We need a 400 W AC servo motor to go with our 220 V drive. The buyers are small machine builders (labelling, packing, belt axes) who order through distributors and bolt the motor to a bracket they already have. So it has the usual 60 mm face: pilot 50 h7, four M5 screws on a 70 circle, shaft 14 h6 standing out 30 mm with a 5 x 5 x 16 key and an M5 end thread. We plan 100,000 a year, at a works cost of about €40.

It should give 1.27 N m at 3000 rpm and 3.8 N m in peaks, and reach 6500 rpm. The drive has a 310 V bus and gives 3.2 A continuous and 10 A peak. It wants 17-bit position over RS-485, on a 5 V supply. Belts pull 245 N across the middle of the shaft, and couplings load it with 75 N along the axis, either way. I want 20,000 hours of bearing life at 3000 rpm. No brake. It gets hosed down, so IP66, in air up to 40 °C. Keep it within 135 mm behind the mounting face, 50 mm from shaft axis to the top of anything fixed to the body, and 1.7 kg. It connects to our cable sets through their sealed plugs, 24 mm square, four ways for power and nine for the encoder. People carry motors by the cable, so any cable must stand a 60 N pull.

We turn, mill, grind, wind and pot in house. Our regular suppliers cover forging, springs, sintering, rubber, plastics, foundry work of every kind, pressing, extrusion, plating, circuit boards and cable sets, so pick what suits the volume.

---

## What the numbers ask for

- **Power:** 1.27 N m x 314 rad/s = 399 W.
- **Belt pull:** 245 N acts 15 mm in front of the face. With bearing centres 11 and 93.3 mm behind it, the front bearing takes 245 x 108.3 / 82.3 = 322 N and the rear one 77 N.
- **Room:** the M5 screws go in from behind, so the 60 mm square body loses a 10 x 10 channel at each corner. A round stator of 54 leaves 3 mm of wall at the middle of each side.

## Choices that set the layout

| Question | Chosen | Rejected, and why |
|---|---|---|
| Magnets | NdFeB | Ferrite is cheaper, but has about a third of the remanence. The 48 mm stack would grow to about 144, past the 135 limit by itself |
| Slots and poles | 12 and 10: winding factor 0.93, 60 cogging steps a turn | 12 and 8: 0.87 and 24 steps |
| Stator | Twelve separate teeth, wound in the open | A closed ring must be wound through slot mouths 1.6 wide, which leaves a wire nozzle hardly any room |
| Housing | Aluminium extrusion, bored | A casting with 1.5° of draft loses 2.2 mm a side over 85.5 mm, against a 3 mm wall. Steel adds about 0.4 kg and uses up the mass limit |
| Position sensor | Magnet on the shaft's end, sensor chip facing it | An optical disc costs more and must be kept clean of grease |
| Connection | Flying leads | A 24 mm plug lying on the body reaches 30 + 24 = 54 above the axis; the limit is 50 |

## Torque from a 48 mm stack

The rotor is 29 across in a 30 bore. Rated torque needs a gap shear of 1.27 / (2π x 0.0145² x 0.048) = 20 kPa, and the peak 60 kPa.

Each tooth carries 42 turns of 0.56 wire, four coils to a phase. I estimate 0.47 N m/A warm, so 1.27 N m takes 2.7 A. The peak should take 8.6 A, a little more than in proportion, because the steel begins to saturate.

Current and voltage box the turns in. Below about 36 turns, rated torque needs more than 3.2 A. At 6500 rpm the winding induces 0.47 / √3 x 681 = 185 V warm and about 200 V cold, against 310 / √2 = 219 V, so above about 46 turns the bus runs out.

Ten bread-loaf magnets in each of two rows sit in shallow notches under glass tape. At 6500 rpm each 3.3 g magnet pulls outward with 0.0033 x 681² x 0.013 = 20 N.

The teeth join by round dovetails, 0.12 wider at the head than at the neck, so the ring can be handled. It is then shrunk into the housing with 0.09 of grip. At 180 °C the housing opens by 0.20, which leaves 0.11 to slide it in. Epoxy carries heat from the coil ends and buries the live joints.

## Shaft and bearings

A 14 shaft leads to a bearing of 15 bore, the 6202. With 7.65 kN of rating it lasts (7650 / 322)³ = 13,400 million turns, or 74,000 h at 3000 rpm.

The rear 6001 is the fixed one. A wave washer loads the pair with 60 N, so an inward push puts 135 N through it. That gives 0.56 x 77 + 1.8 x 135 = 286 N equivalent, and (5100 / 286)³ = 5,700 million turns, or 31,000 h. An outward pull of 75 N would beat the washer's 60 N and shift the encoder magnet, so a screwed steel ring clamps the rear outer ring. The front ring floats, because the aluminium housing grows more than the shaft.

The shaft's highest bending stress is at the middle of the front bearing: 245 x 26 / 331 = 19 MPa. Tripled for the sharp shoulder and press seat, that is 57, against about 250 that C45 bears in fatigue. For torque, the motor and the flange's screws compare as follows.

| Shaft | Needed | Given |
|---|---|---|
| Rated torque | 1.27 N m | 1.27 N m at 2.7 A |
| Peak torque | 3.8 N m | 3.8 N m at about 8.6 A |
| Front screws at peak | 3.8 / (4 x 0.0314) = 30 N each | four M3 at about 2 kN: 200 N each at a friction of 0.1 |

There is no gearing or brake.

## Keeping a hose out

Three O-rings of 1.5 cord, squeezed by a fifth, seal the flange, bracket and encoder cover. The shaft has a fluororubber lip seal on a hardened, ground track; at 6500 rpm the lip sees 5.1 m/s.

The power lead's bush and its cover's gasket are one silicone moulding, with no joint between them. The encoder lead has its own gland.

## Leads that people pull on

Behind the power bush, toothed jaws press the 6.5 jacket to 5.5. Jaws and bush should hold about 200 N. The three phases plug through a port in the housing into a socket on a ring-shaped board, so there are no splices. The earth core has its own screw on bare housing metal and 30 mm of slack, so it goes taut last.

The encoder gland presses its bush on about 90 mm² of jacket. At 2 MPa and a friction of 0.5 that holds 90 N when new. Silicone relaxes, so heat-aged glands must be pulled as well; if they slip below 60 N, this lead needs jaws too.

## Pieces at 100,000 a year

| Pieces | Material | Process and what it asks |
|---|---|---|
| Housing | 6063-T6 | Extruded, bored, drilled, anodised except under the earth lug: one section throughout |
| Front flange, rear bracket | A380 | Die-cast with draft; 0.4 stock on turned faces |
| Stator and rotor sheets | M400-50A, 0.5 | Stamped and interlocked in the die by half-sheared dimples |
| Shaft | C45 | Turned, milled, hardened, ground |
| Tooth caps; encoder carrier | PBT-GF30 V0; PBT-GF30 | Moulded |
| Encoder cover and clamp | PA6-GF30 | Moulded; the cover's slanted socket is drilled |
| Power cover, clamp plate | PA6-GF30 V0 | Moulded, open and shut |
| Two bushes | Silicone | Compression-moulded |
| Slot liners | PET film | Formed hot, trimmed |
| Connection and encoder boards | FR4 | Etched |
| Bearing retainer, shield | DC01 | Stamped; drawn; both plated |
| Balance plates; magnet holder | Brass C260; C360 | Stamped; turned |

The stator alone needs 12 x 96 x 100,000 = 115 million sheets a year, which rules out cutting or stacking them singly. Bearings, magnets, seals, circlip, key, pins, screws, connectors, wire and resin are bought.

## Building and mending it

1. Cap, line and wind each tooth; join the ring; solder the connection board; shrink the stator in and pot it.
2. Build the rotor on its shaft, then add the retainer, rear bearing, circlip and bracket.
3. Rest the shaft's rear end on an anvil through the bracket, lower the housing over the rotor on guide pillars, and press the front bearing on. No pressing force passes through the rear bearing's balls.
4. Fit flange and lip seal, then the encoder, and find electrical zero.
5. Close the encoder cover and its gland, and fit the power lead from above.

Four screws open the power outlet; a new lead plugs in, and one screw earths it. The encoder cover comes off after its own four screws and the gland's two. The potted stator can't be rewound.

## Check against the brief

| Target | Verdict |
|---|---|
| 400 W, 3.8 N m peak, 6500 rpm, drive current | To be tested; the sums above fit, though 6500 rpm by only 9% on an estimate. If it falls short, the coils need fewer turns |
| 17 bits, RS-485, 5 V | To be tested |
| Standard face and shaft | Met as drawn: pilot 49.99 (h7 allows 49.975 to 50), four 5.5 holes on 70, shaft 14 x 30, key 5 x 5 x 16, M5 |
| Sealed plugs | Drawn 24 mm square, with four and nine ways; their make must be matched to your cable sets |
| 245 N across, 75 N along, 20,000 h | Met by rating: 31,000 h at the worse bearing; grease life to be tested |
| 135 mm behind the face | Met: 120.0, over the cover's screw heads |
| 50 mm above the axis | Met: 42.7 |
| 1.7 kg | Estimated at 1.3 to 1.5; to be weighed |
| IP66 | To be tested |
| 60 N on a cable | To be tested; about 90 and 200 N expected |
| 40 °C air | To be tested. The encoder board may reach 100 °C, and a JST GH connector, rated to only 85 °C, would fall 15 short. Header and plug are therefore a latched pair at 1.25 mm pitch, rated to 105 °C, which leaves 5 |
| €40 | Not costed; quotes and works hours must be summed before release. Served by the extrusion, die-castings, open-wound teeth and magnetic encoder |

Weak spots still open:

- **Heat:** rated current means 2.7 / 0.246 = 11 A/mm² in the wire. The PET liners stand less heat than the class F wire. The encoder board may reach 100 °C, so its chips must be of the 125 °C grade. A heat run must show that the board gets no hotter, and the winding no hotter than PET's 130 °C or so. Otherwise the connector pair must be rated higher, or the liners be of aramid.
- **Winding:** 42 turns fit only in neat layers and with thin (grade 1) enamel, which trial coils must prove.
- **Encoder gland:** the bush has more rubber than its socket has room, so the jacket must give way. The closing force needs a trial. If the clamp doesn't seat, the bush must be shortened.
- **Encoder lead:** its free bow rises about 60 mm above the axis, over the fixed parts. It is still to be asked whether the 50 mm limit covers it; if so, the outlet must aim lower.

design.py (build123d, millimetres) builds the pieces and their assembly, and ends with product, the parts list, where each made piece names the folder of its shop programs. Its other words: bodies: what moves as one, the first standing still; joins: how the copies of a body hold; joints: a tree, each at 0 in the pose drawn; flexible: thin and springy; cables: drawn only; order: each copy with the way it comes from, and how far; show: about six seconds of the product at work; stands: false if it is held, hung or bolted down; mounted: what a wall, door or bench holds; set: formed after fitting; in_place: wound, tied or threaded where it sits; carries: the load of its use; yearly: how many are made in a year; spec: the ratings, loads, sizes and flows of such a product; drives: what moves each axis; tools: tool points with their payload. Part 1 of 2:

FILE: design.py
"""AC servo motor, 60 mm flange: 400 W, 220 V, 3000 rpm, 12 slots and 10 poles, 17-bit magnetic encoder, IP66.

The shaft lies along x, with the mounting face at x = 0; sizes that end in _X are places along it.
Pieces that lie round the shaft are drawn with their z toward the encoder and their y upward.
"""
import functools
import math

from build123d import *


# Standard 60 mm servo flange: pilot 50 h7, four M5 on a 70 circle, shaft 14 h6 with a DIN 6885 key
FRAME, FLANGE_T, FLANGE_R = 60, 8, 5
PILOT_D, PILOT_H, PILOT_CHAMFER, PILOT_RELIEF = 49.99, 3, 0.7, (0.2, 0.6)
BOLT_CIRCLE, BOLT_HOLE = 70, 5.5
SHAFT_D, SHAFT_OUT, TIP_CHAMFER, END_THREAD, END_THREAD_L = 14, 30, 0.7, 5, 10
KEY_W, KEY_L, KEY_X, KEYWAY_DEPTH = 5, 16, -26.5, 3  # the key is drawn fully seated, 16 over the shaft
KEYWAY_W = KEY_W - 0.03  # P9: the key sits tight
AXIS_Z = FRAME / 2

# Fits, threads and castings
LEAD, PLAY, MOULDED_PLAY = 0.4, 0.03, 0.2  # lead-in chamfer; a spigot's clearance in a bored and in a moulded seat
SEAT_GRIP = 0.01  # k5 under a bearing's inner ring
PITCH = {2: 0.4, 2.5: 0.45, 3: 0.5, 4: 0.7, 5: 0.8}
CLEARANCE = {2: 2.4, 2.5: 2.9, 3: 3.4}
STOCK, CAST_DRAFT, CORE_DRAFT, CAST_R = 0.4, 1.5, 3, 0.8
MOULD_DRAFT, WALL, MOULD_R = 0.6, 2, 0.5
SHUT_OFF = 3  # the lean of faces along which a mould's core shuts on its cavity
CORD, GROOVE_W, GROOVE_DEPTH, GROOVE_IN = 1.5, 2, 1.2, 1  # O-rings, squeezed by a fifth
SPIGOT_L = 4

# Housing
HOUSING_L, FLAT_W, RIB_R, CHANNEL_R = 85.5, 40, 3, 4.5
FLUTE_MID, FLUTE_PITCH, FLUTE_DEPTH, FLUTE_R, FLUTES = 13.8, 0.65, 0.15, 0.3, 7
EXTRUDED_BORE, FRONT_BORE = 52, 53
BODY_SCREW, BODY_SCREW_L, BODY_THREAD_L, BODY_SCREW_AT = 3, 12, 9, (27, 16)
POCKET_W, POCKET_DEPTH, POCKET_BLEND = 6.4, 3.8, 1
PORT, PORT_X, PORT_R = (12.8, 6.8), 85, 2  # the winding plug's way through the wall
SPRING_PIN, SPRING_PIN_L, SPRING_PIN_X, SPRING_PIN_OUT = 2, 5, 71.5, 1.4  # it clocks the stator inside, and places the clamp plate outside
EARTH_X, EARTH_Y, EARTH_SCREW, LUG_T, LUG_L, LUG_TURN = 78, -10.5, 3, 0.6, 8.5, 90
RELIEF_D, RELIEF_L = 3.4, 2  # room for the tips of the cover screws

# Bearings and seals: bore, outside, width
SEAL = (15, 25, 5)
TRACK_D = SEAL[0] - 0.05  # 15 h11 for a DIN 3760 seal; the front bearing passes over the lip's track without touching it
FRONT_BEARING, FRONT_BEARING_X = (15, 35, 11), 5.5  # 6202
REAR_BEARING = (12, 28, 8)  # 6001
WAVE_WASHER, WAVE_H = (28, 34.5, 0.4), 2  # 1 under its free height, it preloads the bearings with 60 N
CIRCLIP_T, CIRCLIP_GROOVE = 1, (11.5, 1.1)  # DIN 471 for a 12 shaft
LIP_BORE, FRONT_BOSS_D, FRONT_BOSS_END, TROUGH_D, TROUGH_FLOOR = 22, 40, 17, 48, 2

# Rear bracket
BRACKET_X, BRACKET_T = FLANGE_T + HOUSING_L, 5
DECK, DECK_T, DECK_THREAD_L, CENTRE_BORE = BRACKET_T + SPIGOT_L, 3.5, 6, 24  # the encoder's floor
REAR_BOSS_D, LUG_D, LUG_CIRCLE = 33, 5.6, 33
RING_PROUD = 0.2  # the outer ring stands out of its seat, so that the retainer clamps it
REAR_SEAT_FLOOR = REAR_BEARING[2] - SPIGOT_L - RING_PROUD
REAR_BEARING_X = BRACKET_X - SPIGOT_L - RING_PROUD
CIRCLIP_X = REAR_BEARING_X + REAR_BEARING[2]
RETAINER_D, RETAINER_BORE, RETAINER_T, RETAINER_SCREW = 40, 23, 2.5, 2.5

# Stator
SLOTS, STATOR_D, STATOR_BORE, SHRINK_GRIP = 12, 54, 30, 0.09  # half of the grip is left in a housing at 100 C
STACK_X, STACK_L, SHEET = 24.5, 48, 0.5
SHEETS = round(STACK_L / SHEET)
DIMPLE_D, DIMPLE_H, DIMPLE_GRIP = 1.2, 0.25, 0.02  # half-sheared pegs, by which the die locks the sheets into a pack
TOOTH_W, TOOTH_NECK, YOKE_FACE, TIP_ANGLE, TIP_T, SLOT_R = 4.6, 16.3, 23.6, 12, 0.9, 0.5
TONGUE_AT, TONGUE_OUT, TONGUE_R, TONGUE_BLEND = 25.7, 0.45, 0.65, 0.15  # the head is 0.12 wider than the neck
TOOTH_DIMPLES, BACK_GROOVE = [(18, 0), (22.3, 0)], (2.2, 0.8)  # in line with the flux, the dimples close no eddy loop round it
PEG_AT, PEG = 25.1, (1.6, 1)
LINER_T, LINER_OUT, LINER_FLAPS = 0.25, 2, (3.2, 4)  # the liner stands so far out of each end of the stack
LINER_L = STACK_L + 2 * LINER_OUT
COIL_FROM, COIL_TO, COIL_GAP, TURNS, WIRE_D = 16.5, 23.2, 0.3, 42, 0.56
CAP_H, CAP_WALL_H, CAP_CROWN, CAP_R, CAP_POST, PEG_H = 7, 5, 3, 0.8, 3.8, 1.5
CAP_INNER, CAP_OUTER = (15.3, 7.8), (25.6, 12, 9.6)  # each wall's back, and its widths
PIN_D, PIN_L, PIN_SUNK, PIN_GRIP, PIN_R, PIN_ANGLE = 1, 6.5, 2.5, 0.01, 24.5, 90 / SLOTS  # the coils' terminal pins
BOARD_T, RING_D, RING_BORE, RING_HOLE = 1.6, 52, 31, 1.3
RING_X = STACK_X + STACK_L + CAP_H
POT_COVER = 0.9  # the resin stands so far over the connection board: above the pins' tips, below the socket's mouth
HEADER, HEADER_Y, HEADER_FLOOR, HEADER_BACK = (13.2, 7.6, 4.8), 19.4, 1.1, 1.8  # the winding's socket
HEADER_PITCH, LEG_D, LEG_Y, LEG_HOLE, BARB = 4, 0.9, 17.2, 1.1, (3, 1, 0.5)
WINDING_PLUG, LATCH_T = (11.6, 15, 3), 0.8
PHASE_WAY = {"V": -1, "U": 0, "W": 1}

# Rotor
POLES, ROWS, AIR_GAP, WRAP_T = 10, 2, 0.5, 0.2
ROTOR_D = STATOR_BORE - 2 * AIR_GAP
CORE_D, CORE_BORE, KNURL_GRIP, MAGNET_SEAT, MAGNET_W, CORE_DIMPLE_R = 24.6, 16, 0.1, 11.4, 6.6, 9.7
MAGNET_L = STACK_L / ROWS - 0.2  # the gap between the rows takes up the stack's tolerance
PLATE_D, PLATE_T = 28, 2
TRACK_X, COLLAR_D, NECK_D, SHAFT_END_X = -3.4, 19, 15, 100

# Encoder
HOLDER_AF, HOLDER_H, HOLDER_PILOT, HOLDER_PILOT_L, HOLDER_THREAD, HOLDER_STUD, HOLDER_NECK = 12, 5.5, 6, 2.3, 5, 10.5, (3.9, 1.6)
HOLDER_SEAT_L, HOLDER_THREAD_L = 3, 12  # in the shaft
DISC_D, DISC_T, DISC_SUNK = 8, 2.5, 2
CARRIER_H, CARRIER_PILOT, POST_D, WEB_T, BOARD_PEG, BOARD_PEG_R, SMALL_SCREW = 6, 1.5, 5, 1.5, 1.4, 11, 2
BOARD_HOLE, BOARD_PEG_HOLE = SMALL_SCREW + 0.2, BOARD_PEG + 0.1
ENCODER_D, SOCKET, SOCKET_Y, SOCKET_PITCH = 38, (9.5, 4.1, 4.25), 13, 1.25  # the room for a latched pair, five ways at 1.25
SHIELD_BORE, SHIELD_H, SHIELD_T, SHIELD_RIM, SHIELD_R, SHIELD_RIM_R = 39, 14, 0.6, 51.4, 1.8, 1.2
SHIELD_SCREW_R, WINDOW, WINDOW_MID = 23.3, (11, 5.2), 9.6
DECK_X = BRACKET_X + DECK

# Encoder cover and its outlet
COVER_X, COVER_L, COVER_EDGE, COVER_BORE, COVER_FLOOR = BRACKET_X + BRACKET_T, 19, 0.6, 53, 2.2
CROWN_D, CROWN_H, CROWN_T = 45, 2.2, 1.8
COVER_SCREW, COVER_SCREW_AT, NOTCH_L, CORE_PIN, CORE_PIN_AT = 2.5, (16, 25.7), 4.9, 4, (26.1, 16)
OUTLET_W, OUTLET_FRONT, OUTLET_BACK, SEAT_L, SEAT_ANGLE = 20.4, 33, 35.5, 17, 30
CLAMP_T, CLAMP_TOP, CLAMP_SCREW_AT, CLAMP_SINK, CLAMP_NOSE, CLAMP_NOSE_D = 3.3, 9.2, 6.8, 0.9, 1.2, 8
CLAMP_MARK, CLAMP_MARK_AT = (1.2, 0.2), (-3.7, 1.9)
GLAND_D, GLAND_L, GLAND_WAY, JACKET_IN = 9, 6, (6.4, 12), 10  # the bush's socket, the way on into the cover, and the jacket's end in it
GLAND_GRIP, GLAND_PRESS = 0.2, 0.4  # the bush is so much wider than its socket, and longer than its room under the nose
GLAND_CORE, DRILL_POINT, TAPPING_HOLE, TAPPING_L = (6.5, 5, 10.8), 118, 1.8, 8
SIDE_CORE_AT, SIDE_CORE_W, MIDDLE_CORE_W, SCREW_BOSS = 7, 2.8, 7.4, 5
OUTLET_CORES, OUTLET_CORE_TOP = [(-SIDE_CORE_AT, SIDE_CORE_W, 9, 12), (0, MIDDLE_CORE_W, 6.5, 4.8), (SIDE_CORE_AT, SIDE_CORE_W, 9, 12)], 37  # place, width, height and depth
FOOT_CORES, FOOT_CORE_Y = [(-SIDE_CORE_AT, SIDE_CORE_W, 4.4, 8.2), (0, MIDDLE_CORE_W, 2.8, 3.8), (SIDE_CORE_AT, SIDE_CORE_W, 4.4, 8.2)], 29.5  # their mouths open just above the bracket
ENCODER_CABLE, POWER_CABLE, CORE_WIRE, SIGNAL_WIRE = 6, 6.5, 1.4, 0.7
CABLE_GRIP = 0.4  # a bush's hole is so much smaller than its cable

# Power outlet
BOX_X, BOX_L, BOX_W, BOX_H, BOX_STEP, BOX_TOP_W, BOX_SLOPE = 61.3, 31, 34, 11.9, 5.4, 32, 6.3
RECESS, RECESS_R, BOX_SCREW_AT, BOX_THREAD_L = (6.3, 6.7), 2.6, (12.4, 13.5), 4.4
GASKET_T, GASKET_LIP, BUSH_FLANGE, BUSH_FLANGE_R, CABLE_H = 0.8, 0.2, (17, 10.6), 4, 4.7
BEAD, BOX_FOOT = (1, 0.3), 4.2  # the cover's four feet set the squeeze of the gasket's bead
TUNNEL_R, TUNNEL_FLARE, TUNNEL_CORE, BUSH_L, BUSH_SQUEEZE = 5.1, 8, (3.4, 1.6, 7.5), 7, 0.4
JAW, JAW_GAP, JAW_TOOTH, JAW_BITE = (3.8, 13.6), 0.2, 1.1, 0.5
ROOM_FRONT, JACKET_PAST = RECESS[0] + WALL, 2  # the jacket ends so far behind the jaws

# Plugs
PLUG_W, PLUG_NUT, PLUG_BODY, PLUG_NOSE = 24, (15, 12), 20, (19, 14)
POWER_PLUG_AT, ENCODER_PLUG_AT = (22, 45, PLUG_W / 2), (0, 82, PLUG_W / 2)

BASE = (Align.CENTER, Align.CENTER, Align.MIN)


def lean(height, angle):
    return height * math.tan(math.radians(angle))


def polar(r, angle):
    return r * math.cos(math.radians(angle)), r * math.sin(math.radians(angle))


def fourfold(x, y):
    return [(x, y), (-x, y), (-x, -y), (x, -y)]


BOLTS = fourfold(*polar(BOLT_CIRCLE / 2, 45))
BODY_SCREWS = fourfold(*BODY_SCREW_AT)
COVER_SCREWS = fourfold(*COVER_SCREW_AT)
BOX_SCREWS = [(BOX_L / 2 + x, y) for x, y in fourfold(*BOX_SCREW_AT)]
RETAINER_SCREWS = [polar(LUG_CIRCLE / 2, a) for a in (90, 210, 330)]
POST_ANGLES = (30, 150, 270)
BOARD_SCREWS = [polar(LUG_CIRCLE / 2, a) for a in POST_ANGLES]
BOARD_PEGS = [polar(BOARD_PEG_R, a) for a in POST_ANGLES[:2]]
SHIELD_SCREWS = [(SHIELD_SCREW_R, 0), (-SHIELD_SCREW_R, 0)]
PINS = [polar(PIN_R, side * PIN_ANGLE) for side in (1, -1)]
LEGS = {phase: (way * HEADER_PITCH, LEG_Y) for phase, way in PHASE_WAY.items()}
CORE_DIMPLES = [polar(CORE_DIMPLE_R, 720 / POLES * k) for k in range(POLES // 2)]
CLAMP_SCREWS = [(CLAMP_SCREW_AT, 0), (-CLAMP_SCREW_AT, 0)]
TOOTH_ANGLES = [360 / SLOTS * k for k in range(SLOTS)]
POLE_ANGLES = [360 / POLES * k for k in range(POLES)]
SEAT_RUN, SEAT_RISE = polar(SEAT_L, SEAT_ANGLE)
SEAT = Plane((0, OUTLET_FRONT + SEAT_RISE / 2, SEAT_RUN / 2), x_dir=(1, 0, 0), z_dir=(0, SEAT_RUN, -SEAT_RISE))


def shape(corners, plane=Plane.XY):
    """A sketch through corners (x, y), or (x, y, radius) where they are rounded."""
    with BuildSketch(plane) as sketch:
        with BuildLine():
            Polyline([c[:2] for c in corners], close=True)
        make_face()
        for radius in sorted({c[2] for c in corners if len(c) == 3}):
            spots = sketch.vertices()
            fillet([spots.sort_by_distance((*c[:2], 0))[0] for c in corners if c[2:] == (radius,)], radius)
    return sketch.sketch


def section(*corners):
    """Half the section of a round piece, as (radius, z)."""
    return shape(corners, Plane.XZ)


def inside_corners(part):
    """The sharp hollow edges of a moulding."""
    sides, found = {}, []
    for face in part.faces():
        for edge in face.edges():
            sides.setdefault(edge, []).append(face)
    for edge, faces in sides.items():
        middle = edge.position_at(0.5)
        one, other = faces[0].normal_at(middle), faces[-1].normal_at(middle)
        if one.get_angle(other) > 30 and part.is_inside(middle + (one - other).normalized() * PLAY):
            found.append(edge)
    return ShapeList(found)


def drilled_depth(d, thread):
    return thread + 2 * PITCH[d]


def tapped(plane, spots, d, thread):
    """Blind tapped holes into a face."""
    with Locations(plane), Locations(*spots):
        Hole(d / 2, thread)
        Hole((d - PITCH[d]) / 2, drilled_depth(d, thread))


def spigot(d, root, way, play=PLAY):
    """A spigot from its root to its end, with the O-ring's groove and a lead-in, as (radius, z)."""
    r, floor = (d - play) / 2, d / 2 - GROOVE_DEPTH
    steps = [(r, 0), (r, GROOVE_IN), (floor, GROOVE_IN), (floor, GROOVE_IN + GROOVE_W), (r, GROOVE_IN + GROOVE_W), (r, SPIGOT_L - LEAD), (r - LEAD, SPIGOT_L)]
    return [(radius, root + way * z) for radius, z in steps]


def frame_corners(inset=0, fluted=False):
    """The body's outline: a square with a channel behind each mounting hole, and the fine flutes of the sides."""
    side, flat, rib, channel = FRAME / 2 - inset, FLAT_W / 2 - inset, RIB_R - inset, CHANNEL_R + inset
    flutes = [(side - k % 2 * FLUTE_DEPTH, way * FLUTE_MID + (k - FLUTES) * FLUTE_PITCH / 2, FLUTE_R) for way in (-1, 1) for k in range(2 * FLUTES + 1)]
    half = [(flat, -side, rib), (flat, -flat, channel), (side, -flat, rib), *(flutes if fluted else []),
            (side, flat, rib), (flat, flat, channel), (flat, side, rib)]
    return half + [(-x, -y, *r) for x, y, *r in half]


def frame_at(z, inset=0):
    return shape(frame_corners(inset), Plane.XY.offset(z))


# ---------------------------------------------------------------- frame

@functools.cache
def flange_casting():
    """As it leaves the die, with stock on the faces that are turned."""
    face, back, end = -STOCK, FLANGE_T + STOCK, FLANGE_T + SPIGOT_L + STOCK
    pilot, ring, boss, trough = PILOT_D / 2 + STOCK, FRONT_BORE / 2 + STOCK, FRONT_BOSS_D / 2, TROUGH_D / 2
    seal, seal_floor, lip = SEAL[1] / 2 - STOCK, SEAL[2] - PILOT_H - STOCK, LIP_BORE / 2 - STOCK
    seat, seat_floor = FRONT_BEARING[1] / 2 - STOCK, FRONT_BEARING_X - WAVE_H + STOCK
    with BuildPart() as p:
        with BuildSketch(Plane.XY.offset(back)):
            RectangleRounded(FRAME, FRAME, FLANGE_R)
        extrude(amount=face - back, taper=CAST_DRAFT)
        revolve(section((0, -PILOT_H), (pilot, -PILOT_H), (pilot + lean(PILOT_H, CORE_DRAFT), face, CAST_R), (ring + 2, face), (ring + 2, back),
                        (ring + lean(SPIGOT_L, CORE_DRAFT), back, CAST_R), (ring, end), (boss + 1, end), (boss + 1, FRONT_BOSS_END), (0, FRONT_BOSS_END)), Axis.Z)
        # the trough between bearing boss and spigot
        revolve(section((boss, FRONT_BOSS_END), (boss + lean(FRONT_BOSS_END - TROUGH_FLOOR, CAST_DRAFT), TROUGH_FLOOR, CAST_R),
                        (trough - lean(end - TROUGH_FLOOR, CORE_DRAFT), TROUGH_FLOOR, CAST_R), (trough, end), (trough, FRONT_BOSS_END)), Axis.Z, mode=Mode.SUBTRACT)
        revolve(section((0, -PILOT_H), (seal, -PILOT_H), (seal - lean(SEAL[2], CORE_DRAFT), seal_floor, CAST_R), (lip - lean(2, CORE_DRAFT), seal_floor), (lip, seat_floor),
                        (seat - lean(FRONT_BOSS_END - seat_floor, CORE_DRAFT), seat_floor, CAST_R), (seat, FRONT_BOSS_END), (0, FRONT_BOSS_END)), Axis.Z, mode=Mode.SUBTRACT)
        # pockets for the screw heads, open to the sides
        with BuildSketch(Plane.XY.offset(POCKET_DEPTH)):
            with Locations(*fourfold(BODY_SCREW_AT[0] + POCKET_W / 2, BODY_SCREW_AT[1])):
                SlotCenterToCenter(POCKET_W, POCKET_W - lean(POCKET_DEPTH, CORE_DRAFT))
        extrude(amount=face - POCKET_DEPTH, taper=-CORE_DRAFT, mode=Mode.SUBTRACT)
        fillet([e for e in p.edges(Select.LAST) if abs(e.center().X) > BODY_SCREW_AT[0] + 1 and abs(e.tangent_at(0.5).Z) > 0.9], POCKET_BLEND)
        with Locations(Plane.XY.offset(face)), Locations(*BOLTS):
            Cone(BOLT_HOLE / 2 - STOCK / 2, BOLT_HOLE / 2 - STOCK / 2 - lean(back - face, CORE_DRAFT), back - face, align=BASE, mode=Mode.SUBTRACT)
    return p.part


def flange_front():
    """The turned mounting face and pilot, with the relief at its root, from the rim inward."""
    r, (deep, wide) = PILOT_D / 2, PILOT_RELIEF
    return [(FRAME * 0.7, 0), (r - deep, 0), (r - deep, -wide / 2), (r, -wide / 2 - 2 * deep), (r, PILOT_CHAMFER - PILOT_H), (r - PILOT_CHAMFER, -PILOT_H)]


def flange_bore():
    """Seal seat, lip and bearing seat, from the front."""
    seal, lip, seat, shoulder, floor = SEAL[1] / 2, LIP_BORE / 2, FRONT_BEARING[1] / 2, SEAL[2] - PILOT_H, FRONT_BEARING_X - WAVE_H
    return [(seal + LEAD, -PILOT_H), (seal, LEAD - PILOT_H), (seal, shoulder), (lip, shoulder),
            (lip, floor), (seat, floor), (seat, FRONT_BOSS_END - LEAD), (seat + LEAD, FRONT_BOSS_END)]


def make_front_flange():
    rim, end = FRAME * 0.7, FLANGE_T + SPIGOT_L
    with BuildPart() as p:
        add(flange_casting())
        revolve(section(*flange_front(), (rim, -PILOT_H)), Axis.Z, mode=Mode.SUBTRACT)
        revolve(section((rim, FLANGE_T), *spigot(FRONT_BORE, FLANGE_T, 1), (TROUGH_D / 2 - 1, end), (TROUGH_D / 2 - 1, end + 1), (rim, end + 1)), Axis.Z, mode=Mode.SUBTRACT)
        revolve(section((0, -PILOT_H), *flange_bore(), (0, FRONT_BOSS_END)), Axis.Z, mode=Mode.SUBTRACT)
        with Locations(Plane.XY.offset(FLANGE_T)):
            with Locations(*BOLTS):
                Hole(BOLT_HOLE / 2, FLANGE_T)
            with Locations(*BODY_SCREWS):
                Hole(CLEARANCE[BODY_SCREW] / 2, FLANGE_T)
    return p.part


def housing_bore():
    """From the front: the flange's seat, the stator's shoulder and seat. The lead-ins spare the O-rings."""
    front, rear, shoulder, ramp = FRONT_BORE / 2, STATOR_D / 2, STACK_X - FLANGE_T, LEAD / lean(1, 30)
    return [(front + LEAD, 0), (front, ramp), (front, shoulder), (rear, shoulder), (rear, HOUSING_L - ramp), (rear + LEAD, HOUSING_L)]


def on_top(x, y):
    """A place on the housing's top, in the housing's own x and z."""
    return y, x - FLANGE_T


def make_housing():
    top = Plane.XZ.offset(-FRAME / 2).reverse()
    into_top = lambda *spots: [(across, -along) for across, along in (on_top(*s) for s in spots)]
    with BuildPart() as p:
        extrude(shape(frame_corners(fluted=True)), HOUSING_L)
        revolve(section((0, 0), *housing_bore(), (0, HOUSING_L)), Axis.Z, mode=Mode.SUBTRACT)
        for end in (Plane.XY.reverse(), Plane.XY.offset(HOUSING_L)):
            tapped(end, BODY_SCREWS, BODY_SCREW, BODY_THREAD_L)
        with Locations(Plane.XY.offset(HOUSING_L)), Locations(*COVER_SCREWS):
            Hole(RELIEF_D / 2, RELIEF_L)
        tapped(top, into_top(*[(BOX_X + x, y) for x, y in BOX_SCREWS]), SMALL_SCREW, BOX_THREAD_L)
        with Locations(top):
            with Locations(*into_top((SPRING_PIN_X, 0))):
                Hole(SPRING_PIN / 2, FRAME / 4)
            with Locations(*into_top((EARTH_X, EARTH_Y))):
                Hole(EARTH_SCREW / 2, FRAME / 4)
        with BuildSketch(top):
            with Locations(*into_top((PORT_X, 0))):
                RectangleRounded(*PORT, PORT_R)
        extrude(amount=-FRAME / 4, mode=Mode.SUBTRACT)
        chamfer(p.edges(Select.LAST).group_by(Axis.Y)[-1], LEAD)
    return p.part


@functools.cache
def bracket_casting():
    """As it leaves the die, with stock on the faces that are turned."""
    front, back, nose, deck, floor = -STOCK, BRACKET_T + STOCK, -SPIGOT_L - STOCK, DECK + STOCK, DECK - DECK_T
    ring, pilot, boss, trough = STATOR_D / 2 + STOCK, COVER_BORE / 2 + STOCK, REAR_BOSS_D / 2, TROUGH_D / 2
    seat, seat_floor, centre, depth = REAR_BEARING[1] / 2 - STOCK, REAR_SEAT_FLOOR - STOCK, CENTRE_BORE / 2 - STOCK, DECK - DECK_T + SPIGOT_L + STOCK
    with BuildPart() as p:
        loft([frame_at(front), frame_at(back, lean(back - front, CAST_DRAFT))], ruled=True)
        revolve(section((0, nose), (ring, nose), (ring + lean(SPIGOT_L, CORE_DRAFT), front, CAST_R), (ring + 2, front), (ring + 2, back),
                        (pilot + lean(SPIGOT_L, CORE_DRAFT), back, CAST_R), (pilot, deck), (0, deck)), Axis.Z)
        # the trough between bearing boss and spigot, with a lug behind each screw
        revolve(section((boss, nose), (boss + lean(depth, CORE_DRAFT), floor, CAST_R), (trough - lean(depth, CORE_DRAFT), floor, CAST_R), (trough, nose)), Axis.Z, mode=Mode.SUBTRACT)
        with Locations(Plane.XY.offset(nose)), Locations(*RETAINER_SCREWS, *BOARD_SCREWS, *SHIELD_SCREWS):
            Cone(LUG_D / 2, LUG_D / 2 + lean(depth + 1, CAST_DRAFT), depth + 1, align=BASE)
        revolve(section((0, nose), (seat, nose), (seat - lean(seat_floor - nose, CORE_DRAFT), seat_floor, CAST_R), (centre, seat_floor),
                        (centre - lean(deck - seat_floor, CORE_DRAFT), deck), (0, deck)), Axis.Z, mode=Mode.SUBTRACT)
    return p.part


def bracket_bore():
    """Bearing seat and the encoder carrier's seat, from the front."""
    seat, centre, shoulder = REAR_BEARING[1] / 2, CENTRE_BORE / 2, REAR_SEAT_FLOOR
    return [(seat + LEAD, -SPIGOT_L), (seat, LEAD - SPIGOT_L), (seat, shoulder), (centre, shoulder), (centre, DECK - LEAD), (centre + LEAD, DECK)]


def make_rear_bracket():
    rim, deck = FRAME * 0.7, Plane.XY.offset(DECK)
    with BuildPart() as p:
        add(bracket_casting())
        inner = bracket_bore()
        revolve(section((rim, 0), *spigot(STATOR_D, 0, -1), *inner, *spigot(COVER_BORE, BRACKET_T, 1, MOULDED_PLAY)[::-1], (rim, BRACKET_T)), Axis.Z, mode=Mode.INTERSECT)
        with Locations(deck):
            for spots, d in ((BODY_SCREWS, CLEARANCE[BODY_SCREW]), (RETAINER_SCREWS, CLEARANCE[RETAINER_SCREW]), (COVER_SCREWS, COVER_SCREW)):
                with Locations(*spots):
                    Hole(d / 2, DECK + SPIGOT_L)
        tapped(deck, BOARD_SCREWS + SHIELD_SCREWS, SMALL_SCREW, DECK_THREAD_L)
    return p.part


def make_bearing_retainer():
    """Clamps the rear bearing's outer ring, so that the encoder's gap stays as the shaft warms"""
    with BuildPart() as p:
        Cylinder(RETAINER_D / 2, RETAINER_T, align=BASE)
        Hole(RETAINER_BORE / 2)
        with Locations(*RETAINER_SCREWS):
            Hole(RETAINER_SCREW / 2)
    return p.part


# ---------------------------------------------------------------- stator (tooth along x)

def tooth_side():
    """One side of a tooth, from the joint in the yoke to the tip."""
    return [(YOKE_FACE, lean(YOKE_FACE, 180 / SLOTS)), (YOKE_FACE, TOOTH_W / 2), (TOOTH_NECK, TOOTH_W / 2),
            polar(STATOR_BORE / 2 + TIP_T, TIP_ANGLE), polar(STATOR_BORE / 2, TIP_ANGLE)]


@functools.cache
def segment_outline():
    """The round dovetail slides into the next segment's groove, line to line, so the ring holds its size before it is shrunk in."""
    outer, half, side = (STATOR_D + SHRINK_GRIP) / 2, 180 / SLOTS, tooth_side()
    tongue, groove = (Vector(TONGUE_AT, TONGUE_OUT).rotate(Axis.Z, a) for a in (half, -half))
    with BuildSketch() as sheet:
        with BuildLine():
            ThreePointArc(polar(outer, -half), (outer, 0), polar(outer, half))
            Polyline(polar(outer, half), *side)
            ThreePointArc(side[-1], (STATOR_BORE / 2, 0), polar(STATOR_BORE / 2, -TIP_ANGLE))
            Polyline(polar(outer, -half), *[(x, -y) for x, y in side])
        make_face()
        fillet([v for v in sheet.vertices() if abs(abs(v.Y) - TOOTH_W / 2) < 1e-6], SLOT_R)
        for centre, mode in ((tongue, Mode.ADD), (groove, Mode.SUBTRACT)):
            with Locations(centre):
                Circle(TONGUE_R, mode=mode)
            fillet(sheet.vertices().sort_by_distance(Vector(TONGUE_AT, 0).rotate(Axis.Z, math.copysign(half, centre.Y)))[:2], TONGUE_BLEND)
        with Locations((outer, 0)):
            RectangleRounded(2 * BACK_GROOVE[1], BACK_GROOVE[0], SHEET / 2, mode=Mode.SUBTRACT)
    return sheet.sketch


def lamination(outline, dimples, first):
    """Each sheet's pegs are pressed into the pits of the one before. In the first sheet of a pack they are punched right through."""
    with BuildPart() as p:
        extrude(outline, SHEET)
        with Locations(Plane.XY.offset(SHEET)), Locations(*dimples):
            Hole(DIMPLE_D / 2, SHEET if first else DIMPLE_H)
        if not first:
            with Locations((0, 0, -DIMPLE_H)), Locations(*dimples):
                Cylinder((DIMPLE_D + DIMPLE_GRIP) / 2, DIMPLE_H, align=BASE)
    return p.part


def stator_sheet_outline():
    with BuildSketch() as sheet:
        add(segment_outline())
        with Locations((PEG_AT, 0)):
            SlotOverall(*PEG, rotation=90, mode=Mode.SUBTRACT)
    return sheet.sketch


def make_stator_lamination():
    return lamination(stator_sheet_outline(), TOOTH_DIMPLES, first=False)


def make_stator_end_lamination():
    return lamination(stator_sheet_outline(), TOOTH_DIMPLES, first=True)


def liner_path(open_flaps=False):
    """The liner's outer face. It lies on yoke, tooth and tip, and a flap at each end turns back along the middle of the slot."""
    _, root, neck, tip = (Vector(*c) for c in tooth_side()[:4])
    middle, legs = Axis((0, -PLAY / 2, 0), Vector(*polar(1, 180 / SLOTS))), (Axis(root, (0, 1, 0)), Axis(neck, tip - neck))
    outer, inner = (middle.intersect(leg) for leg in legs)
    if open_flaps:
        return [outer + legs[0].direction * (LINER_FLAPS[0] - SLOT_R), root, neck, inner + legs[1].direction * (LINER_FLAPS[1] - SLOT_R)]
    return [outer - middle.direction * LINER_FLAPS[0], outer, root, neck, inner, inner + middle.direction * LINER_FLAPS[1]]


def make_slot_liner(open_flaps=False):
    """Its flaps stand open while the tooth is wound, and are then laid down on the coil."""
    with BuildPart() as p:
        with BuildSketch(Plane.XY.offset(-LINER_L / 2)):
            with BuildLine():
                FilletPolyline(*liner_path(open_flaps), radius=SLOT_R)
                offset(amount=LINER_T, side=Side.RIGHT)
            make_face()
        extrude(amount=LINER_L, dir=(0, 0, 1))
    return p.part


def both_sides(side):
    """An outline from the corners on one side of the x axis."""
    return [(x, -y, *r) for x, y, *r in side] + side[::-1]


@functools.cache
def make_tooth_cap():
    """A bobbin end. Its foot has the steel's own outline and stands inside the liners' ends; above them it rounds the wire's way
    over the tooth. The outer wall holds the terminal pins, and its post carries the connection board."""
    (inner, inner_w), (back, wide, narrow), foot = CAP_INNER, CAP_OUTER, CAP_CROWN - CAP_R
    inner_wall = shape(both_sides([(inner, inner_w / 2), (COIL_FROM, inner_w / 2)]))
    outer_wall = shape(both_sides([(COIL_TO, wide / 2), (back, narrow / 2)]))
    with BuildPart() as p:
        for wall in (inner_wall, outer_wall):
            extrude(Pos(0, 0, foot) * wall, CAP_H - foot, taper=MOULD_DRAFT)
        with BuildSketch(Plane.XY.offset(CAP_WALL_H)):
            Circle(STATOR_D / 2)
            with Locations((back, 0)):
                Rectangle(2 * (back - COIL_TO + 1), CAP_POST, mode=Mode.SUBTRACT)
        extrude(amount=CAP_H, mode=Mode.SUBTRACT)
        with BuildSketch(Plane.YZ.offset(COIL_FROM - WALL / 4)):
            RectangleRounded(TOOTH_W + 2 * LINER_T, 2 * CAP_CROWN, CAP_R)
            split(bisect_by=Plane.ZX.offset(foot))
        extrude(amount=COIL_TO - COIL_FROM + WALL / 2)
        with BuildSketch():
            add(outer_wall)
            add(shape(both_sides([(inner, inner_w / 2), (COIL_TO, wide / 2)])))
            add(segment_outline(), mode=Mode.INTERSECT)
        extrude(amount=foot)
        with Locations(Plane.XY.offset(CAP_WALL_H)), Locations(*PINS):
            Hole((PIN_D - PIN_GRIP) / 2, PIN_SUNK)
        with BuildSketch():
            with Locations((PEG_AT, 0)):
                SlotOverall(PEG[0] - 0.1, PEG[1] - 0.1, rotation=90)
        extrude(amount=-PEG_H, taper=5)
    return p.part


def turn_outline(x, build):
    """The outline of the coil's turns at x along the tooth, so far out from the bobbin."""
    with BuildSketch(Plane.YZ.offset(x)) as sketch:
        with Locations((0, STACK_L / 2)):
            RectangleRounded(TOOTH_W + 2 * (LINER_T + build), STACK_L + 2 * (CAP_CROWN + build), CAP_R + build)
    return sketch.sketch


@functools.cache
def coil_body():
    wrap = PIN_D / 2 + WIRE_D
    with BuildPart() as p:
        loft([turn_outline(x, lean(x, 180 / SLOTS) - COIL_GAP - TOOTH_W / 2 - LINER_T) for x in (COIL_FROM, COIL_TO)], ruled=True)
        with Locations(Plane.XY.offset(STACK_L + CAP_WALL_H)), Locations(*PINS):
            Cylinder(wrap, 2.5 * WIRE_D, align=BASE)
        with BuildSketch(Plane.YZ.offset(COIL_TO - 1)):
            with Locations(*[(y - math.copysign(PIN_D / 2, y), STACK_L + CAP_WALL_H + 0.7 * WIRE_D) for _, y in PINS]):
                Circle(WIRE_D / 2)
        extrude(amount=PINS[0][0] - COIL_TO + 1)
    return p.part


def make_coil():
    """The winder wraps start and finish round the terminal pins, where they are dip-soldered. The turns are drawn as one body"""
    with BuildPart() as p:
        add(coil_body())
        extrude(turn_outline(COIL_FROM, 0), COIL_TO - COIL_FROM, mode=Mode.SUBTRACT)
        with Locations(Plane.XY.offset(STACK_L + CAP_H)), Locations(*PINS):
            Hole((PIN_D + PLAY) / 2, CAP_H - CAP_WALL_H)
    return p.part


def make_potting():
    """Epoxy round the coil ends, between the coils and over the connection board, so that no live joint lies bare beside the housing.
    It is poured about a mandrel while the earth screw's hole is plugged, and a dummy plug shuts the port and the socket.
    What soaks into the slots beside the liners isn't drawn"""
    bore, cap, foot = STATOR_BORE / 2, make_tooth_cap(), CAP_CROWN - CAP_R
    inner_flap, outer_flap = (liner_path()[end].length for end in (-1, 0))
    with BuildPart() as p:
        for rim, start, end in ((FRONT_BORE / 2, -CAP_H, 0), (STATOR_D / 2, STACK_L, STACK_L + CAP_H + BOARD_T + POT_COVER)):
            revolve(section((bore, start), (rim, start), (rim, end), (bore, end)), Axis.Z)
        with BuildSketch(Plane.XY.offset(-foot)):
            RegularPolygon(YOKE_FACE, SLOTS, major_radius=False, rotation=180 / SLOTS)
            RegularPolygon(CAP_INNER[0], SLOTS, major_radius=False, rotation=180 / SLOTS, mode=Mode.SUBTRACT)
        extrude(amount=STACK_L + 2 * foot, mode=Mode.SUBTRACT)
        with Locations((0, 0, -foot)), PolarLocations((inner_flap + outer_flap) / 2, SLOTS, 180 / SLOTS):
            Box(outer_flap - inner_flap - 0.1, 1.8 * COIL_GAP, STACK_L + 2 * foot, align=BASE)
        for filled in (coil_body(), Pos(0, 0, STACK_L) * cap, Rot(180, 0, 0) * cap):
            add([Rot(0, 0, a) * filled for a in TOOTH_ANGLES], mode=Mode.SUBTRACT)
        with BuildSketch(Plane.XY.offset(STACK_L + CAP_H)):
            Circle(RING_D / 2)
            Circle(RING_BORE / 2, mode=Mode.SUBTRACT)
        extrude(amount=BOARD_T, mode=Mode.SUBTRACT)
        with Locations((0, 0, STACK_L + CAP_WALL_H - PIN_SUNK)), PolarLocations(PIN_R, 2 * SLOTS, PIN_ANGLE):
            Cylinder(PIN_D / 2, PIN_L, align=BASE, mode=Mode.SUBTRACT)
        with Locations(Plane.XY.offset(STACK_L + CAP_H)):
            with Locations((0, HEADER_Y, BOARD_T)):
                Box(*HEADER, align=BASE, mode=Mode.SUBTRACT)
            with Locations(*LEGS.values()):
                Hole(LEG_D / 2, BOARD_T / 2)
    return p.part


def make_connection_board():
    """Joins the coils four to a phase, and the phases in a star."""
    with BuildPart() as p:
        Cylinder(RING_D / 2, BOARD_T, align=BASE)
        Hole(RING_BORE / 2)
        with PolarLocations(PIN_R, 2 * SLOTS, PIN_ANGLE):
            Hole(RING_HOLE / 2)
        with Locations(*LEGS.values()):
            Hole(LEG_HOLE / 2)
    return p.part


# ---------------------------------------------------------------- rotor

def shaft_steps():
    """Diameter, from and to along the shaft, from its tip: output, seal track, front seat, collar, core seat, neck, rear seat."""
    sizes = [SHAFT_D, TRACK_D, FRONT_BEARING[0] + SEAT_GRIP, COLLAR_D, CORE_BORE + KNURL_GRIP, NECK_D, REAR_BEARING[0] + SEAT_GRIP]
    places = [-SHAFT_OUT, TRACK_X, FRONT_BEARING_X - WAVE_H, FRONT_BEARING_X + FRONT_BEARING[2], STACK_X - PLATE_T, STACK_X + STACK_L + PLATE_T + 1, REAR_BEARING_X, SHAFT_END_X]
    return [(d, a + SHAFT_OUT, b + SHAFT_OUT) for d, a, b in zip(sizes, places, places[1:])]


def shaft_outline():
    """Each step has a lead-in on the side that its part comes from; a low step is all lead-in."""
    steps = shaft_steps()
    corners = [(SHAFT_D / 2 - TIP_CHAMFER, 0), (SHAFT_D / 2, TIP_CHAMFER)]
    for (before, _, z), (after, _, _) in zip(steps, steps[1:]):
        low, high, way = min(before, after) / 2, max(before, after) / 2, 1 if after > before else -1
        shoulder = [(high - LEAD, z)] if high - low > 2 * LEAD else []
        corners += [(low, z), *shoulder, (high, z + way * (LEAD if shoulder else 2 * LEAD))][::way]
    d, _, end = steps[-1]
    return corners + [(d / 2, end - LEAD), (d / 2 - LEAD, end)]


def make_shaft():
    length, keyway_end = SHAFT_OUT + SHAFT_END_X, SHAFT_OUT + KEY_X + KEY_L
    with BuildPart() as p:
        revolve(section((0, 0), *shaft_outline(), (0, length)), Axis.Z)
        tapped(Plane.XY.reverse(), [(0, 0)], END_THREAD, END_THREAD_L)
        Cone(END_THREAD / 2 + LEAD, END_THREAD / 2, LEAD, align=BASE, mode=Mode.SUBTRACT)
        # the circlip's groove, and the magnet holder's seat and thread
        floor, start, end = CIRCLIP_GROOVE[0] / 2, SHAFT_OUT + CIRCLIP_X, SHAFT_OUT + CIRCLIP_X + CIRCLIP_GROOVE[1]
        revolve(section((floor, start), (NECK_D / 2, start), (NECK_D / 2, end), (floor, end)), Axis.Z, mode=Mode.SUBTRACT)
        tapped(Plane.XY.offset(length), [(0, 0)], HOLDER_THREAD, HOLDER_THREAD_L)
        with Locations(Plane.XY.offset(length)):
            CounterSinkHole(HOLDER_PILOT / 2, HOLDER_PILOT / 2 + LEAD, HOLDER_SEAT_L, 90)
        with BuildSketch(Plane.XZ.offset(KEYWAY_DEPTH - SHAFT_D / 2)):
            with Locations((0, (keyway_end - KEY_W) / 2)):
                SlotOverall(keyway_end + KEY_W, KEYWAY_W, rotation=90)
        extrude(amount=-KEY_W, mode=Mode.SUBTRACT)
    return p.part


def rotor_sheet_outline():
    """Ten notches space the magnets"""
    with BuildSketch() as sheet:
        Circle(CORE_D / 2)
        Circle(CORE_BORE / 2, mode=Mode.SUBTRACT)
        with PolarLocations(MAGNET_SEAT, POLES):
            Rectangle(2, MAGNET_W + 0.1, align=(Align.MIN, Align.CENTER), mode=Mode.SUBTRACT)
    return sheet.sketch


def make_rotor_lamination():
    return lamination(rotor_sheet_outline(), CORE_DIMPLES, first=False)


def make_rotor_end_lamination():
    return lamination(rotor_sheet_outline(), CORE_DIMPLES, first=True)


def make_balance_plate():
    """Closes the core's end, and is drilled as balancing asks"""
    with BuildPart() as p:
        Cylinder(PLATE_D / 2, PLATE_T, align=BASE)
        Hole(CORE_BORE / 2)
    return p.part


def make_rotor_magnet():
    with BuildPart() as p:
        with BuildSketch():
            Circle(ROTOR_D / 2 - WRAP_T)
            with Locations((MAGNET_SEAT, 0)):
                Rectangle(ROTOR_D, MAGNET_W, align=(Align.MIN, Align.CENTER), mode=Mode.INTERSECT)
        extrude(amount=MAGNET_L)
    return p.part


def make_magnet_wrap():
    with BuildPart() as p:
        Cylinder(ROTOR_D / 2, STACK_L, align=BASE)
        Hole(ROTOR_D / 2 - WRAP_T)
    return p.part


def holder_stud():
    """From the tip: thread, run-out and pilot."""
    thread, pilot, neck, start = HOLDER_THREAD / 2, (HOLDER_PILOT - PLAY) / 2, HOLDER_NECK[0] / 2, -HOLDER_PILOT_L - HOLDER_NECK[1]
    return [(thread - LEAD, -HOLDER_STUD), (thread, LEAD - HOLDER_STUD), (thread, start), (neck, start), (neck, -HOLDER_PILOT_L),
            (thread, -HOLDER_PILOT_L), (pilot, pilot - thread - HOLDER_PILOT_L), (pilot, 0)]


def holder_pocket():
    r = (DISC_D + 0.1) / 2
    return [(r + LEAD, HOLDER_H), (r, HOLDER_H - LEAD), (r, HOLDER_H - DISC_SUNK), (0, HOLDER_H - DISC_SUNK)]


def make_magnet_holder():
    """Brass keeps the encoder magnet's field out of the steel shaft"""
    with BuildPart() as p:
        with BuildSketch():
            RegularPolygon(HOLDER_AF / 2, 6, major_radius=False)
        extrude(amount=HOLDER_H)
        revolve(section((0, -HOLDER_STUD), *holder_stud(), (0, 0)), Axis.Z)
        revolve(section((0, HOLDER_H), *holder_pocket()), Axis.Z, mode=Mode.SUBTRACT)
    return p.part


# ---------------------------------------------------------------- encoder

def make_encoder_carrier():
    """Its pilot centres the sensor on the bearing's own axis, and two pegs place the board"""
    outer, inner = CENTRE_BORE / 2 - 0.05, CENTRE_BORE / 2 - WALL
    with BuildPart() as p:
        with BuildSketch():
            Circle(outer + STOCK)
            with Locations(*BOARD_SCREWS):
                Circle(POST_D / 2)
            with PolarLocations(outer, len(POST_ANGLES), POST_ANGLES[0]):
                Rectangle(LUG_CIRCLE / 2 - outer, WEB_T, align=(Align.MIN, Align.CENTER))
        extrude(amount=CARRIER_H, taper=MOULD_DRAFT)
        revolve(section((0, 0), (outer, 0), (outer, LEAD - CARRIER_PILOT), (outer - LEAD, -CARRIER_PILOT), (0, -CARRIER_PILOT)), Axis.Z)
        fillet(inside_corners(p.part).filter_by(GeomType.CIRCLE), MOULD_R / 2)
        with Locations((0, 0, -CARRIER_PILOT)):
            Cone(inner + lean(CARRIER_H + CARRIER_PILOT, 1), inner, CARRIER_H + CARRIER_PILOT, align=BASE, mode=Mode.SUBTRACT)
        with Locations(*BOARD_SCREWS):
            Cone(CLEARANCE[SMALL_SCREW] / 2 + lean(CARRIER_H, MOULD_DRAFT), CLEARANCE[SMALL_SCREW] / 2, CARRIER_H, align=BASE, mode=Mode.SUBTRACT)
        with Locations((0, 0, CARRIER_H)), Locations(*BOARD_PEGS):
            Cone(BOARD_PEG / 2, BOARD_PEG / 2 - lean(BOARD_T, 5), BOARD_T, align=BASE)
    return p.part


def make_encoder_board():
    """The angle sensor sits in the middle of its underside"""
    with BuildPart() as p:
        Cylinder(ENCODER_D / 2, BOARD_T, align=BASE)
        with Locations(*BOARD_SCREWS):
            Hole(BOARD_HOLE / 2)
        with Locations(*BOARD_PEGS):
            Hole(BOARD_PEG_HOLE / 2)
    return p.part


def shield_face(outside):
    """The inner or the outer face of the cup, from its axis to its rim."""
    t = SHIELD_T * outside
    return [(0, SHIELD_H + t), (SHIELD_BORE / 2 + t, SHIELD_H + t, SHIELD_R + t), (SHIELD_BORE / 2 + t, t, SHIELD_RIM_R + SHIELD_T - t), (SHIELD_RIM / 2, t)]


def make_shield():
    """Soft steel that keeps stray fields from the sensor; the lead's plug passes its window"""
    with BuildPart() as p:
        revolve(section(*shield_face(True), *shield_face(False)[::-1]), Axis.Z)
        with Locations(*SHIELD_SCREWS):
            Hole(CLEARANCE[SMALL_SCREW] / 2)
        with BuildSketch(Plane.XZ):
            with Locations((0, WINDOW_MID)):
                RectangleRounded(*WINDOW, 1)
        extrude(amount=-SHIELD_RIM / 2, mode=Mode.SUBTRACT)
    return p.part


def cover_notches():
    """Room for the heads of the bracket's screws. The notches are open to the sides, so their walls lean as a shut-off does"""
    r = POCKET_W / 2 + lean(NOTCH_L, SHUT_OFF - MOULD_DRAFT)
    x, y = (v - r for v in BODY_SCREW_AT)
    corners = [(x, y, r), (FRAME / 2 + 2, y), (FRAME / 2 + 2, FLAT_W / 2 + 2), (x, FLAT_W / 2 + 2)]
    with BuildPart() as p:
        extrude(shape(corners), NOTCH_L, taper=SHUT_OFF)
        mirror(about=Plane.XZ)
        mirror(about=Plane.YZ)
    return p.part


def gland_core():
    """The slide draws upright, so it can core only the middle of the slanted socket"""
    with BuildPart() as p:
        with BuildSketch(Plane.XZ.offset(-OUTLET_FRONT - SEAT_RISE)):
            with Locations((0, (SEAT.origin - SEAT.z_dir * GLAND_L / 2).Z)):
                SlotOverall(*GLAND_CORE[:2])
        extrude(amount=GLAND_CORE[2], taper=1)
    return p.part


def gland_floor(r):
    """How much deeper the drill's cone lies at that radius than at the socket's wall."""
    return lean(GLAND_D / 2 - r, 90 - DRILL_POINT / 2)


@functools.cache
def cover_moulding():
    top, floor, bore, recess = COVER_L + CROWN_H, COVER_L - COVER_FLOOR, COVER_BORE / 2, CROWN_D / 2 - WALL
    with BuildPart() as p:
        draft = lean(COVER_L, MOULD_DRAFT)
        loft([frame_at(0), frame_at(COVER_L - COVER_EDGE, draft), frame_at(COVER_L, draft + COVER_EDGE)], ruled=True)
        with Locations((0, 0, COVER_L)):
            Cone(CROWN_D / 2 + lean(CROWN_H, 5), CROWN_D / 2, CROWN_H, align=BASE)
        # the outlet: its back is flush with the raised centre
        with BuildPart():
            with BuildSketch():
                Rectangle(OUTLET_W, FRAME, align=(Align.CENTER, Align.MIN))
            extrude(amount=top, taper=MOULD_DRAFT)
            outline = [(FLAT_W / 4, 0), (OUTLET_FRONT, 0), (OUTLET_FRONT + SEAT_RISE, SEAT_RUN), (OUTLET_BACK, top), (FLAT_W / 4, top)]
            extrude(shape(outline, Plane.YZ), OUTLET_W, both=True, mode=Mode.INTERSECT)
        revolve(section((0, 0), (bore + LEAD, 0), (bore, LEAD / lean(1, 30)), (bore - lean(floor, MOULD_DRAFT), floor, 1), (recess + lean(CROWN_H, 5), floor),
                        (recess, top - CROWN_T), (0, top - CROWN_T)), Axis.Z, mode=Mode.SUBTRACT)
        add(cover_notches(), mode=Mode.SUBTRACT)
        # the outlet, from both ends, and each of the eight ribs are cored out
        with BuildPart(mode=Mode.SUBTRACT):
            for x, width, height, depth in OUTLET_CORES:
                with BuildSketch(Plane.XY.offset(top)):
                    with Locations((x, OUTLET_CORE_TOP - height / 2)):
                        RectangleRounded(width, height, 1)
                extrude(amount=-depth, taper=1)
            split(bisect_by=Plane(SEAT.origin, z_dir=-SEAT.y_dir).offset(SCREW_BOSS / 2))
        for x, width, height, depth in FOOT_CORES:
            with BuildSketch():
                with Locations((x, FOOT_CORE_Y)):
                    RectangleRounded(width, height, 1)
            extrude(amount=depth, taper=1, mode=Mode.SUBTRACT)
        with Locations(*COVER_SCREWS, *fourfold(*CORE_PIN_AT)):
            Cone(CORE_PIN / 2 + lean(floor, MOULD_DRAFT), CORE_PIN / 2, floor - 0.5, align=BASE, mode=Mode.SUBTRACT)
        fillet(inside_corners(p.part), MOULD_R)
        add(gland_core(), mode=Mode.SUBTRACT)
        with Locations(*COVER_SCREWS):
            Hole(CLEARANCE[COVER_SCREW] / 2)
    return p.part

def make_encoder_cover():
    socket, way, depth = GLAND_D / 2, GLAND_WAY[0] / 2, GLAND_WAY[1]
    gland = section((0, 0), (socket + LEAD, 0), (socket, -LEAD), (socket, -GLAND_L), (way, -GLAND_L - gland_floor(way)), (way, -depth), (0, gland_floor(way) - gland_floor(0) - depth))
    with BuildPart() as p:
        add(cover_moulding())
        # the bush's socket and the cable's way on into the cover, drilled square to the seat
        revolve(SEAT * gland, Axis(SEAT.origin, SEAT.z_dir), mode=Mode.SUBTRACT)
        with Locations(SEAT), Locations(*CLAMP_SCREWS):
            Hole(TAPPING_HOLE / 2, TAPPING_L)
    return p.part


def make_encoder_clamp():
    """A gland: its screws drive the nose into the bush, which is shut in its socket and closes on the jacket."""
    foot, top, nose = SEAT_L / 2, CLAMP_TOP / 2, CLAMP_NOSE_D / 2
    with BuildPart() as p:
        outline = [(-foot, 0), (foot, 0), (foot - 0.1, 0.4), (top, CLAMP_T), (-top, CLAMP_T), (0.1 - foot, 0.4)]
        extrude(shape(outline, Plane.YZ), OUTLET_W / 2, both=True)
        with BuildSketch():
            Rectangle(OUTLET_W - 0.1, 2 * SEAT_L)
        extrude(amount=CLAMP_T, taper=1, mode=Mode.INTERSECT)
        with Locations((0, 0, -CLAMP_NOSE)):
            Cone(nose - lean(CLAMP_NOSE, 10), nose, CLAMP_NOSE, align=BASE)
            Cone(ENCODER_CABLE / 2 + 0.1, ENCODER_CABLE / 2 + 0.4, CLAMP_NOSE + CLAMP_T, align=BASE, mode=Mode.SUBTRACT)
        fillet(inside_corners(p.part), MOULD_R)
        with Locations((0, 0, CLAMP_T)), Locations(*CLAMP_SCREWS):
            CounterBoreHole(1.2, 2.25, CLAMP_SINK)
        # the small pit in its side
        with Locations(Plane.YZ.offset(-OUTLET_W / 2)), Locations(CLAMP_MARK_AT):
            Cone(CLAMP_MARK[0] / 2, CLAMP_MARK[0] / 4, CLAMP_MARK[1], align=BASE, mode=Mode.SUBTRACT)
    return p.part


def make_encoder_bush():
    """Drawn free. Socket and cable squeeze its wall by a sixth, and the nose shortens it: about 2 MPa on 5 mm of jacket hold 90 N"""
    rim, bore, top = (GLAND_D + GLAND_GRIP) / 2, (ENCODER_CABLE - CABLE_GRIP) / 2, GLAND_L - CLAMP_NOSE + GLAND_PRESS
    with BuildPart() as p:
        revolve(section((bore, -gland_floor(bore + LEAD)), (bore + LEAD, -gland_floor(bore + LEAD)), (rim, -gland_floor(rim)), (rim, top), (bore, top)), Axis.Z)
    return p.part


# ---------------------------------------------------------------- power outlet (x along the motor, z up from the cover's rim)

def arch(width, height, radius, x, below=0):
    """An upright outline across the cable, rounded at the top."""
    return shape([(-width / 2, -below), (width / 2, -below), (width / 2, height, radius), (-width / 2, height, radius)], Plane.YZ.offset(x))


def tunnel(r, x):
    """An arch about the cable, whose sides flare so that the cover wedges the bush as it is screwed down"""
    across, up = polar(r, TUNNEL_FLARE)
    foot = across + lean(CABLE_H + up, TUNNEL_FLARE)
    with BuildSketch(Plane.YZ.offset(x)) as sketch:
        with BuildLine():
            Polyline((across, CABLE_H + up), (foot, 0), (-foot, 0), (-across, CABLE_H + up))
            ThreePointArc((across, CABLE_H + up), (0, CABLE_H + r), (-across, CABLE_H + up))
        make_face()
    return sketch.sketch


def room_plan(front=ROOM_FRONT, out=0):
    """The outline of the room under the cover, or a line so far outside it."""
    wide, narrow, rear, end = BOX_TOP_W / 2 - WALL + out, BOX_W / 2 - RECESS[1] - WALL + out, BOX_L - ROOM_FRONT + out, BOX_L - WALL + out
    return shape(both_sides([(front - out, wide, 1 + out), (rear, wide, 1 + out), (rear, narrow, 2 - out), (end, narrow, 1 + out)]))


def jaw_opening(way):
    """The trough of the upper (1) or lower (-1) jaw, with a tooth at each end that sinks into the jacket"""
    r, length = POWER_CABLE / 2 + 0.1, JAW[0]
    with BuildPart() as p:
        with BuildSketch(Plane.YZ.offset(ROOM_FRONT)):
            with Locations((0, CABLE_H - way * (JAW_BITE + 0.1))):
                Circle(r)
        extrude(amount=length)
        with BuildSketch(Plane.YZ.offset(ROOM_FRONT + JAW_TOOTH)):
            with Locations((0, CABLE_H - way * JAW_GAP)):
                Circle(r + 0.1)
        extrude(amount=length - 2 * JAW_TOOTH)
    return p.part


def box_room():
    """What the power cover is hollowed by, behind the bush's tunnel"""
    roof, end, knee = BOX_H - WALL, BOX_L - WALL, BOX_STEP - WALL / 2
    with BuildPart() as p:
        extrude(room_plan(), roof, taper=MOULD_DRAFT)
        extrude(shape([(0, 0), (end + 1, 0), (end + 1, knee - 1), (end - roof + knee, roof), (0, roof)], Plane.XZ), BOX_W, both=True, mode=Mode.INTERSECT)
    return p.part


def make_power_cover():
    """Its four screws squeeze the bush in the tunnel, and draw the upper jaw down on the jacket."""
    step, slope = BOX_W / 2 - lean(BOX_STEP, MOULD_DRAFT), BOX_L - lean(BOX_STEP, MOULD_DRAFT)
    with BuildPart() as p:
        side = [(0, 0), (BOX_L, 0), (slope, BOX_STEP - 0.3), (BOX_L - BOX_SLOPE, BOX_H), (lean(BOX_H, MOULD_DRAFT), BOX_H)]
        extrude(shape(side, Plane.XZ), BOX_W / 2, both=True)
        end = [(-BOX_W / 2, 0), (BOX_W / 2, 0), (step, BOX_STEP), (BOX_TOP_W / 2, BOX_H), (-BOX_TOP_W / 2, BOX_H), (-step, BOX_STEP)]
        extrude(shape(end, Plane.YZ), BOX_L, mode=Mode.INTERSECT)
        with BuildSketch(Plane.XY.offset(BOX_STEP)):
            with Locations((BOX_L / 2, 0)), GridLocations(BOX_L, BOX_W, 2, 2):
                RectangleRounded(2 * RECESS[0], 2 * RECESS[1], RECESS_R)
        extrude(amount=BOX_H, taper=-MOULD_DRAFT, mode=Mode.SUBTRACT)
        add(box_room(), mode=Mode.SUBTRACT)
        fillet(inside_corners(p.part), MOULD_R)
        # the tunnel, cored out on each side, and the upper jaw behind it
        extrude(tunnel(TUNNEL_R, 0), ROOM_FRONT + 1, mode=Mode.SUBTRACT)
        with BuildSketch():
            with Locations((RECESS[0] / 2, 0)), GridLocations(1, 2 * (TUNNEL_R + 1.5 * WALL), 1, 2):
                SlotOverall(*TUNNEL_CORE[:2])
        extrude(amount=TUNNEL_CORE[2], taper=1, mode=Mode.SUBTRACT)
        with BuildSketch(Plane.XY.offset(CABLE_H + JAW_GAP)):
            with Locations((ROOM_FRONT + JAW[0] / 2, 0)):
                RectangleRounded(JAW[0] - 0.2, 2 * TUNNEL_R + WALL, MOULD_R)
        extrude(amount=BOX_H - WALL / 2 - CABLE_H - JAW_GAP, taper=-1)
        add(jaw_opening(1), mode=Mode.SUBTRACT)
        with Locations((0, 0, -GASKET_T)), Locations(*BOX_SCREWS):
            Cone(BOX_FOOT / 2 - lean(GASKET_T, 5), BOX_FOOT / 2, GASKET_T, align=BASE)
            Cone(CLEARANCE[SMALL_SCREW] / 2 + lean(GASKET_T + BOX_STEP, MOULD_DRAFT), CLEARANCE[SMALL_SCREW] / 2, GASKET_T + BOX_STEP, align=BASE, mode=Mode.SUBTRACT)
    return p.part


def make_clamp_plate():
    """The lower jaw of the cord grip. It stands on the housing, and a pull draws it against the cover's front wall.
    The four teeth press the jacket from 6.5 to 5.5 and hold about 100 N, besides the 100 N and more of the bush"""
    with BuildPart() as p:
        with BuildSketch(Plane.XY.offset(-GASKET_T)):
            with Locations((ROOM_FRONT + JAW[0] / 2, 0)):
                RectangleRounded(JAW[0] - 0.1, JAW[1], MOULD_R)
        extrude(amount=GASKET_T + CABLE_H - JAW_GAP, taper=1)
        add(jaw_opening(-1), mode=Mode.SUBTRACT)
        with Locations((SPRING_PIN_X - BOX_X, 0, -GASKET_T)):
            Cylinder(SPRING_PIN / 2, SPRING_PIN_OUT + 0.1, align=BASE, mode=Mode.SUBTRACT)
    return p.part


def make_power_bush():
    """Bush and the cover's gasket in one moulding, so that no joint lies between them. Drawn free: the tunnel and the cable
    squeeze the bush's wall by 16 to 25% over 7 mm, and the cover's rim the bead by 27%."""
    lip, tongue, (bead_w, bead_h), bead_front = GASKET_LIP, BUSH_FLANGE[0] / 2 + 2 * GASKET_LIP, BEAD, BUSH_L - LEAD
    rim = [(-WALL - 2 * lip, tongue), (-lip, tongue), (-lip, BOX_W / 2 + lip), (BOX_L + lip, BOX_W / 2 + lip)]
    with BuildPart() as p:
        extrude(shape(both_sides([(*corner, MOULD_R) for corner in rim])), -GASKET_T, dir=(0, 0, 1))
        extrude(arch(*BUSH_FLANGE, BUSH_FLANGE_R, 0), -WALL, taper=1)
        # the bead runs round the room, inside the screws
        with BuildSketch():
            add(room_plan(bead_front + LEAD, LEAD + bead_w))
            add(room_plan(bead_front + LEAD, LEAD), mode=Mode.SUBTRACT)
        extrude(amount=bead_h)
        extrude(tunnel(TUNNEL_R + BUSH_SQUEEZE, 0), BUSH_L)
        extrude(room_plan(), -GASKET_T, dir=(0, 0, 1), mode=Mode.SUBTRACT)
        with Locations(*BOX_SCREWS):
            Hole(BOX_FOOT / 2 + 0.1)
        with Locations(Plane.YZ), Locations((0, CABLE_H)):
            Hole((POWER_CABLE - CABLE_GRIP) / 2)
    return p.part
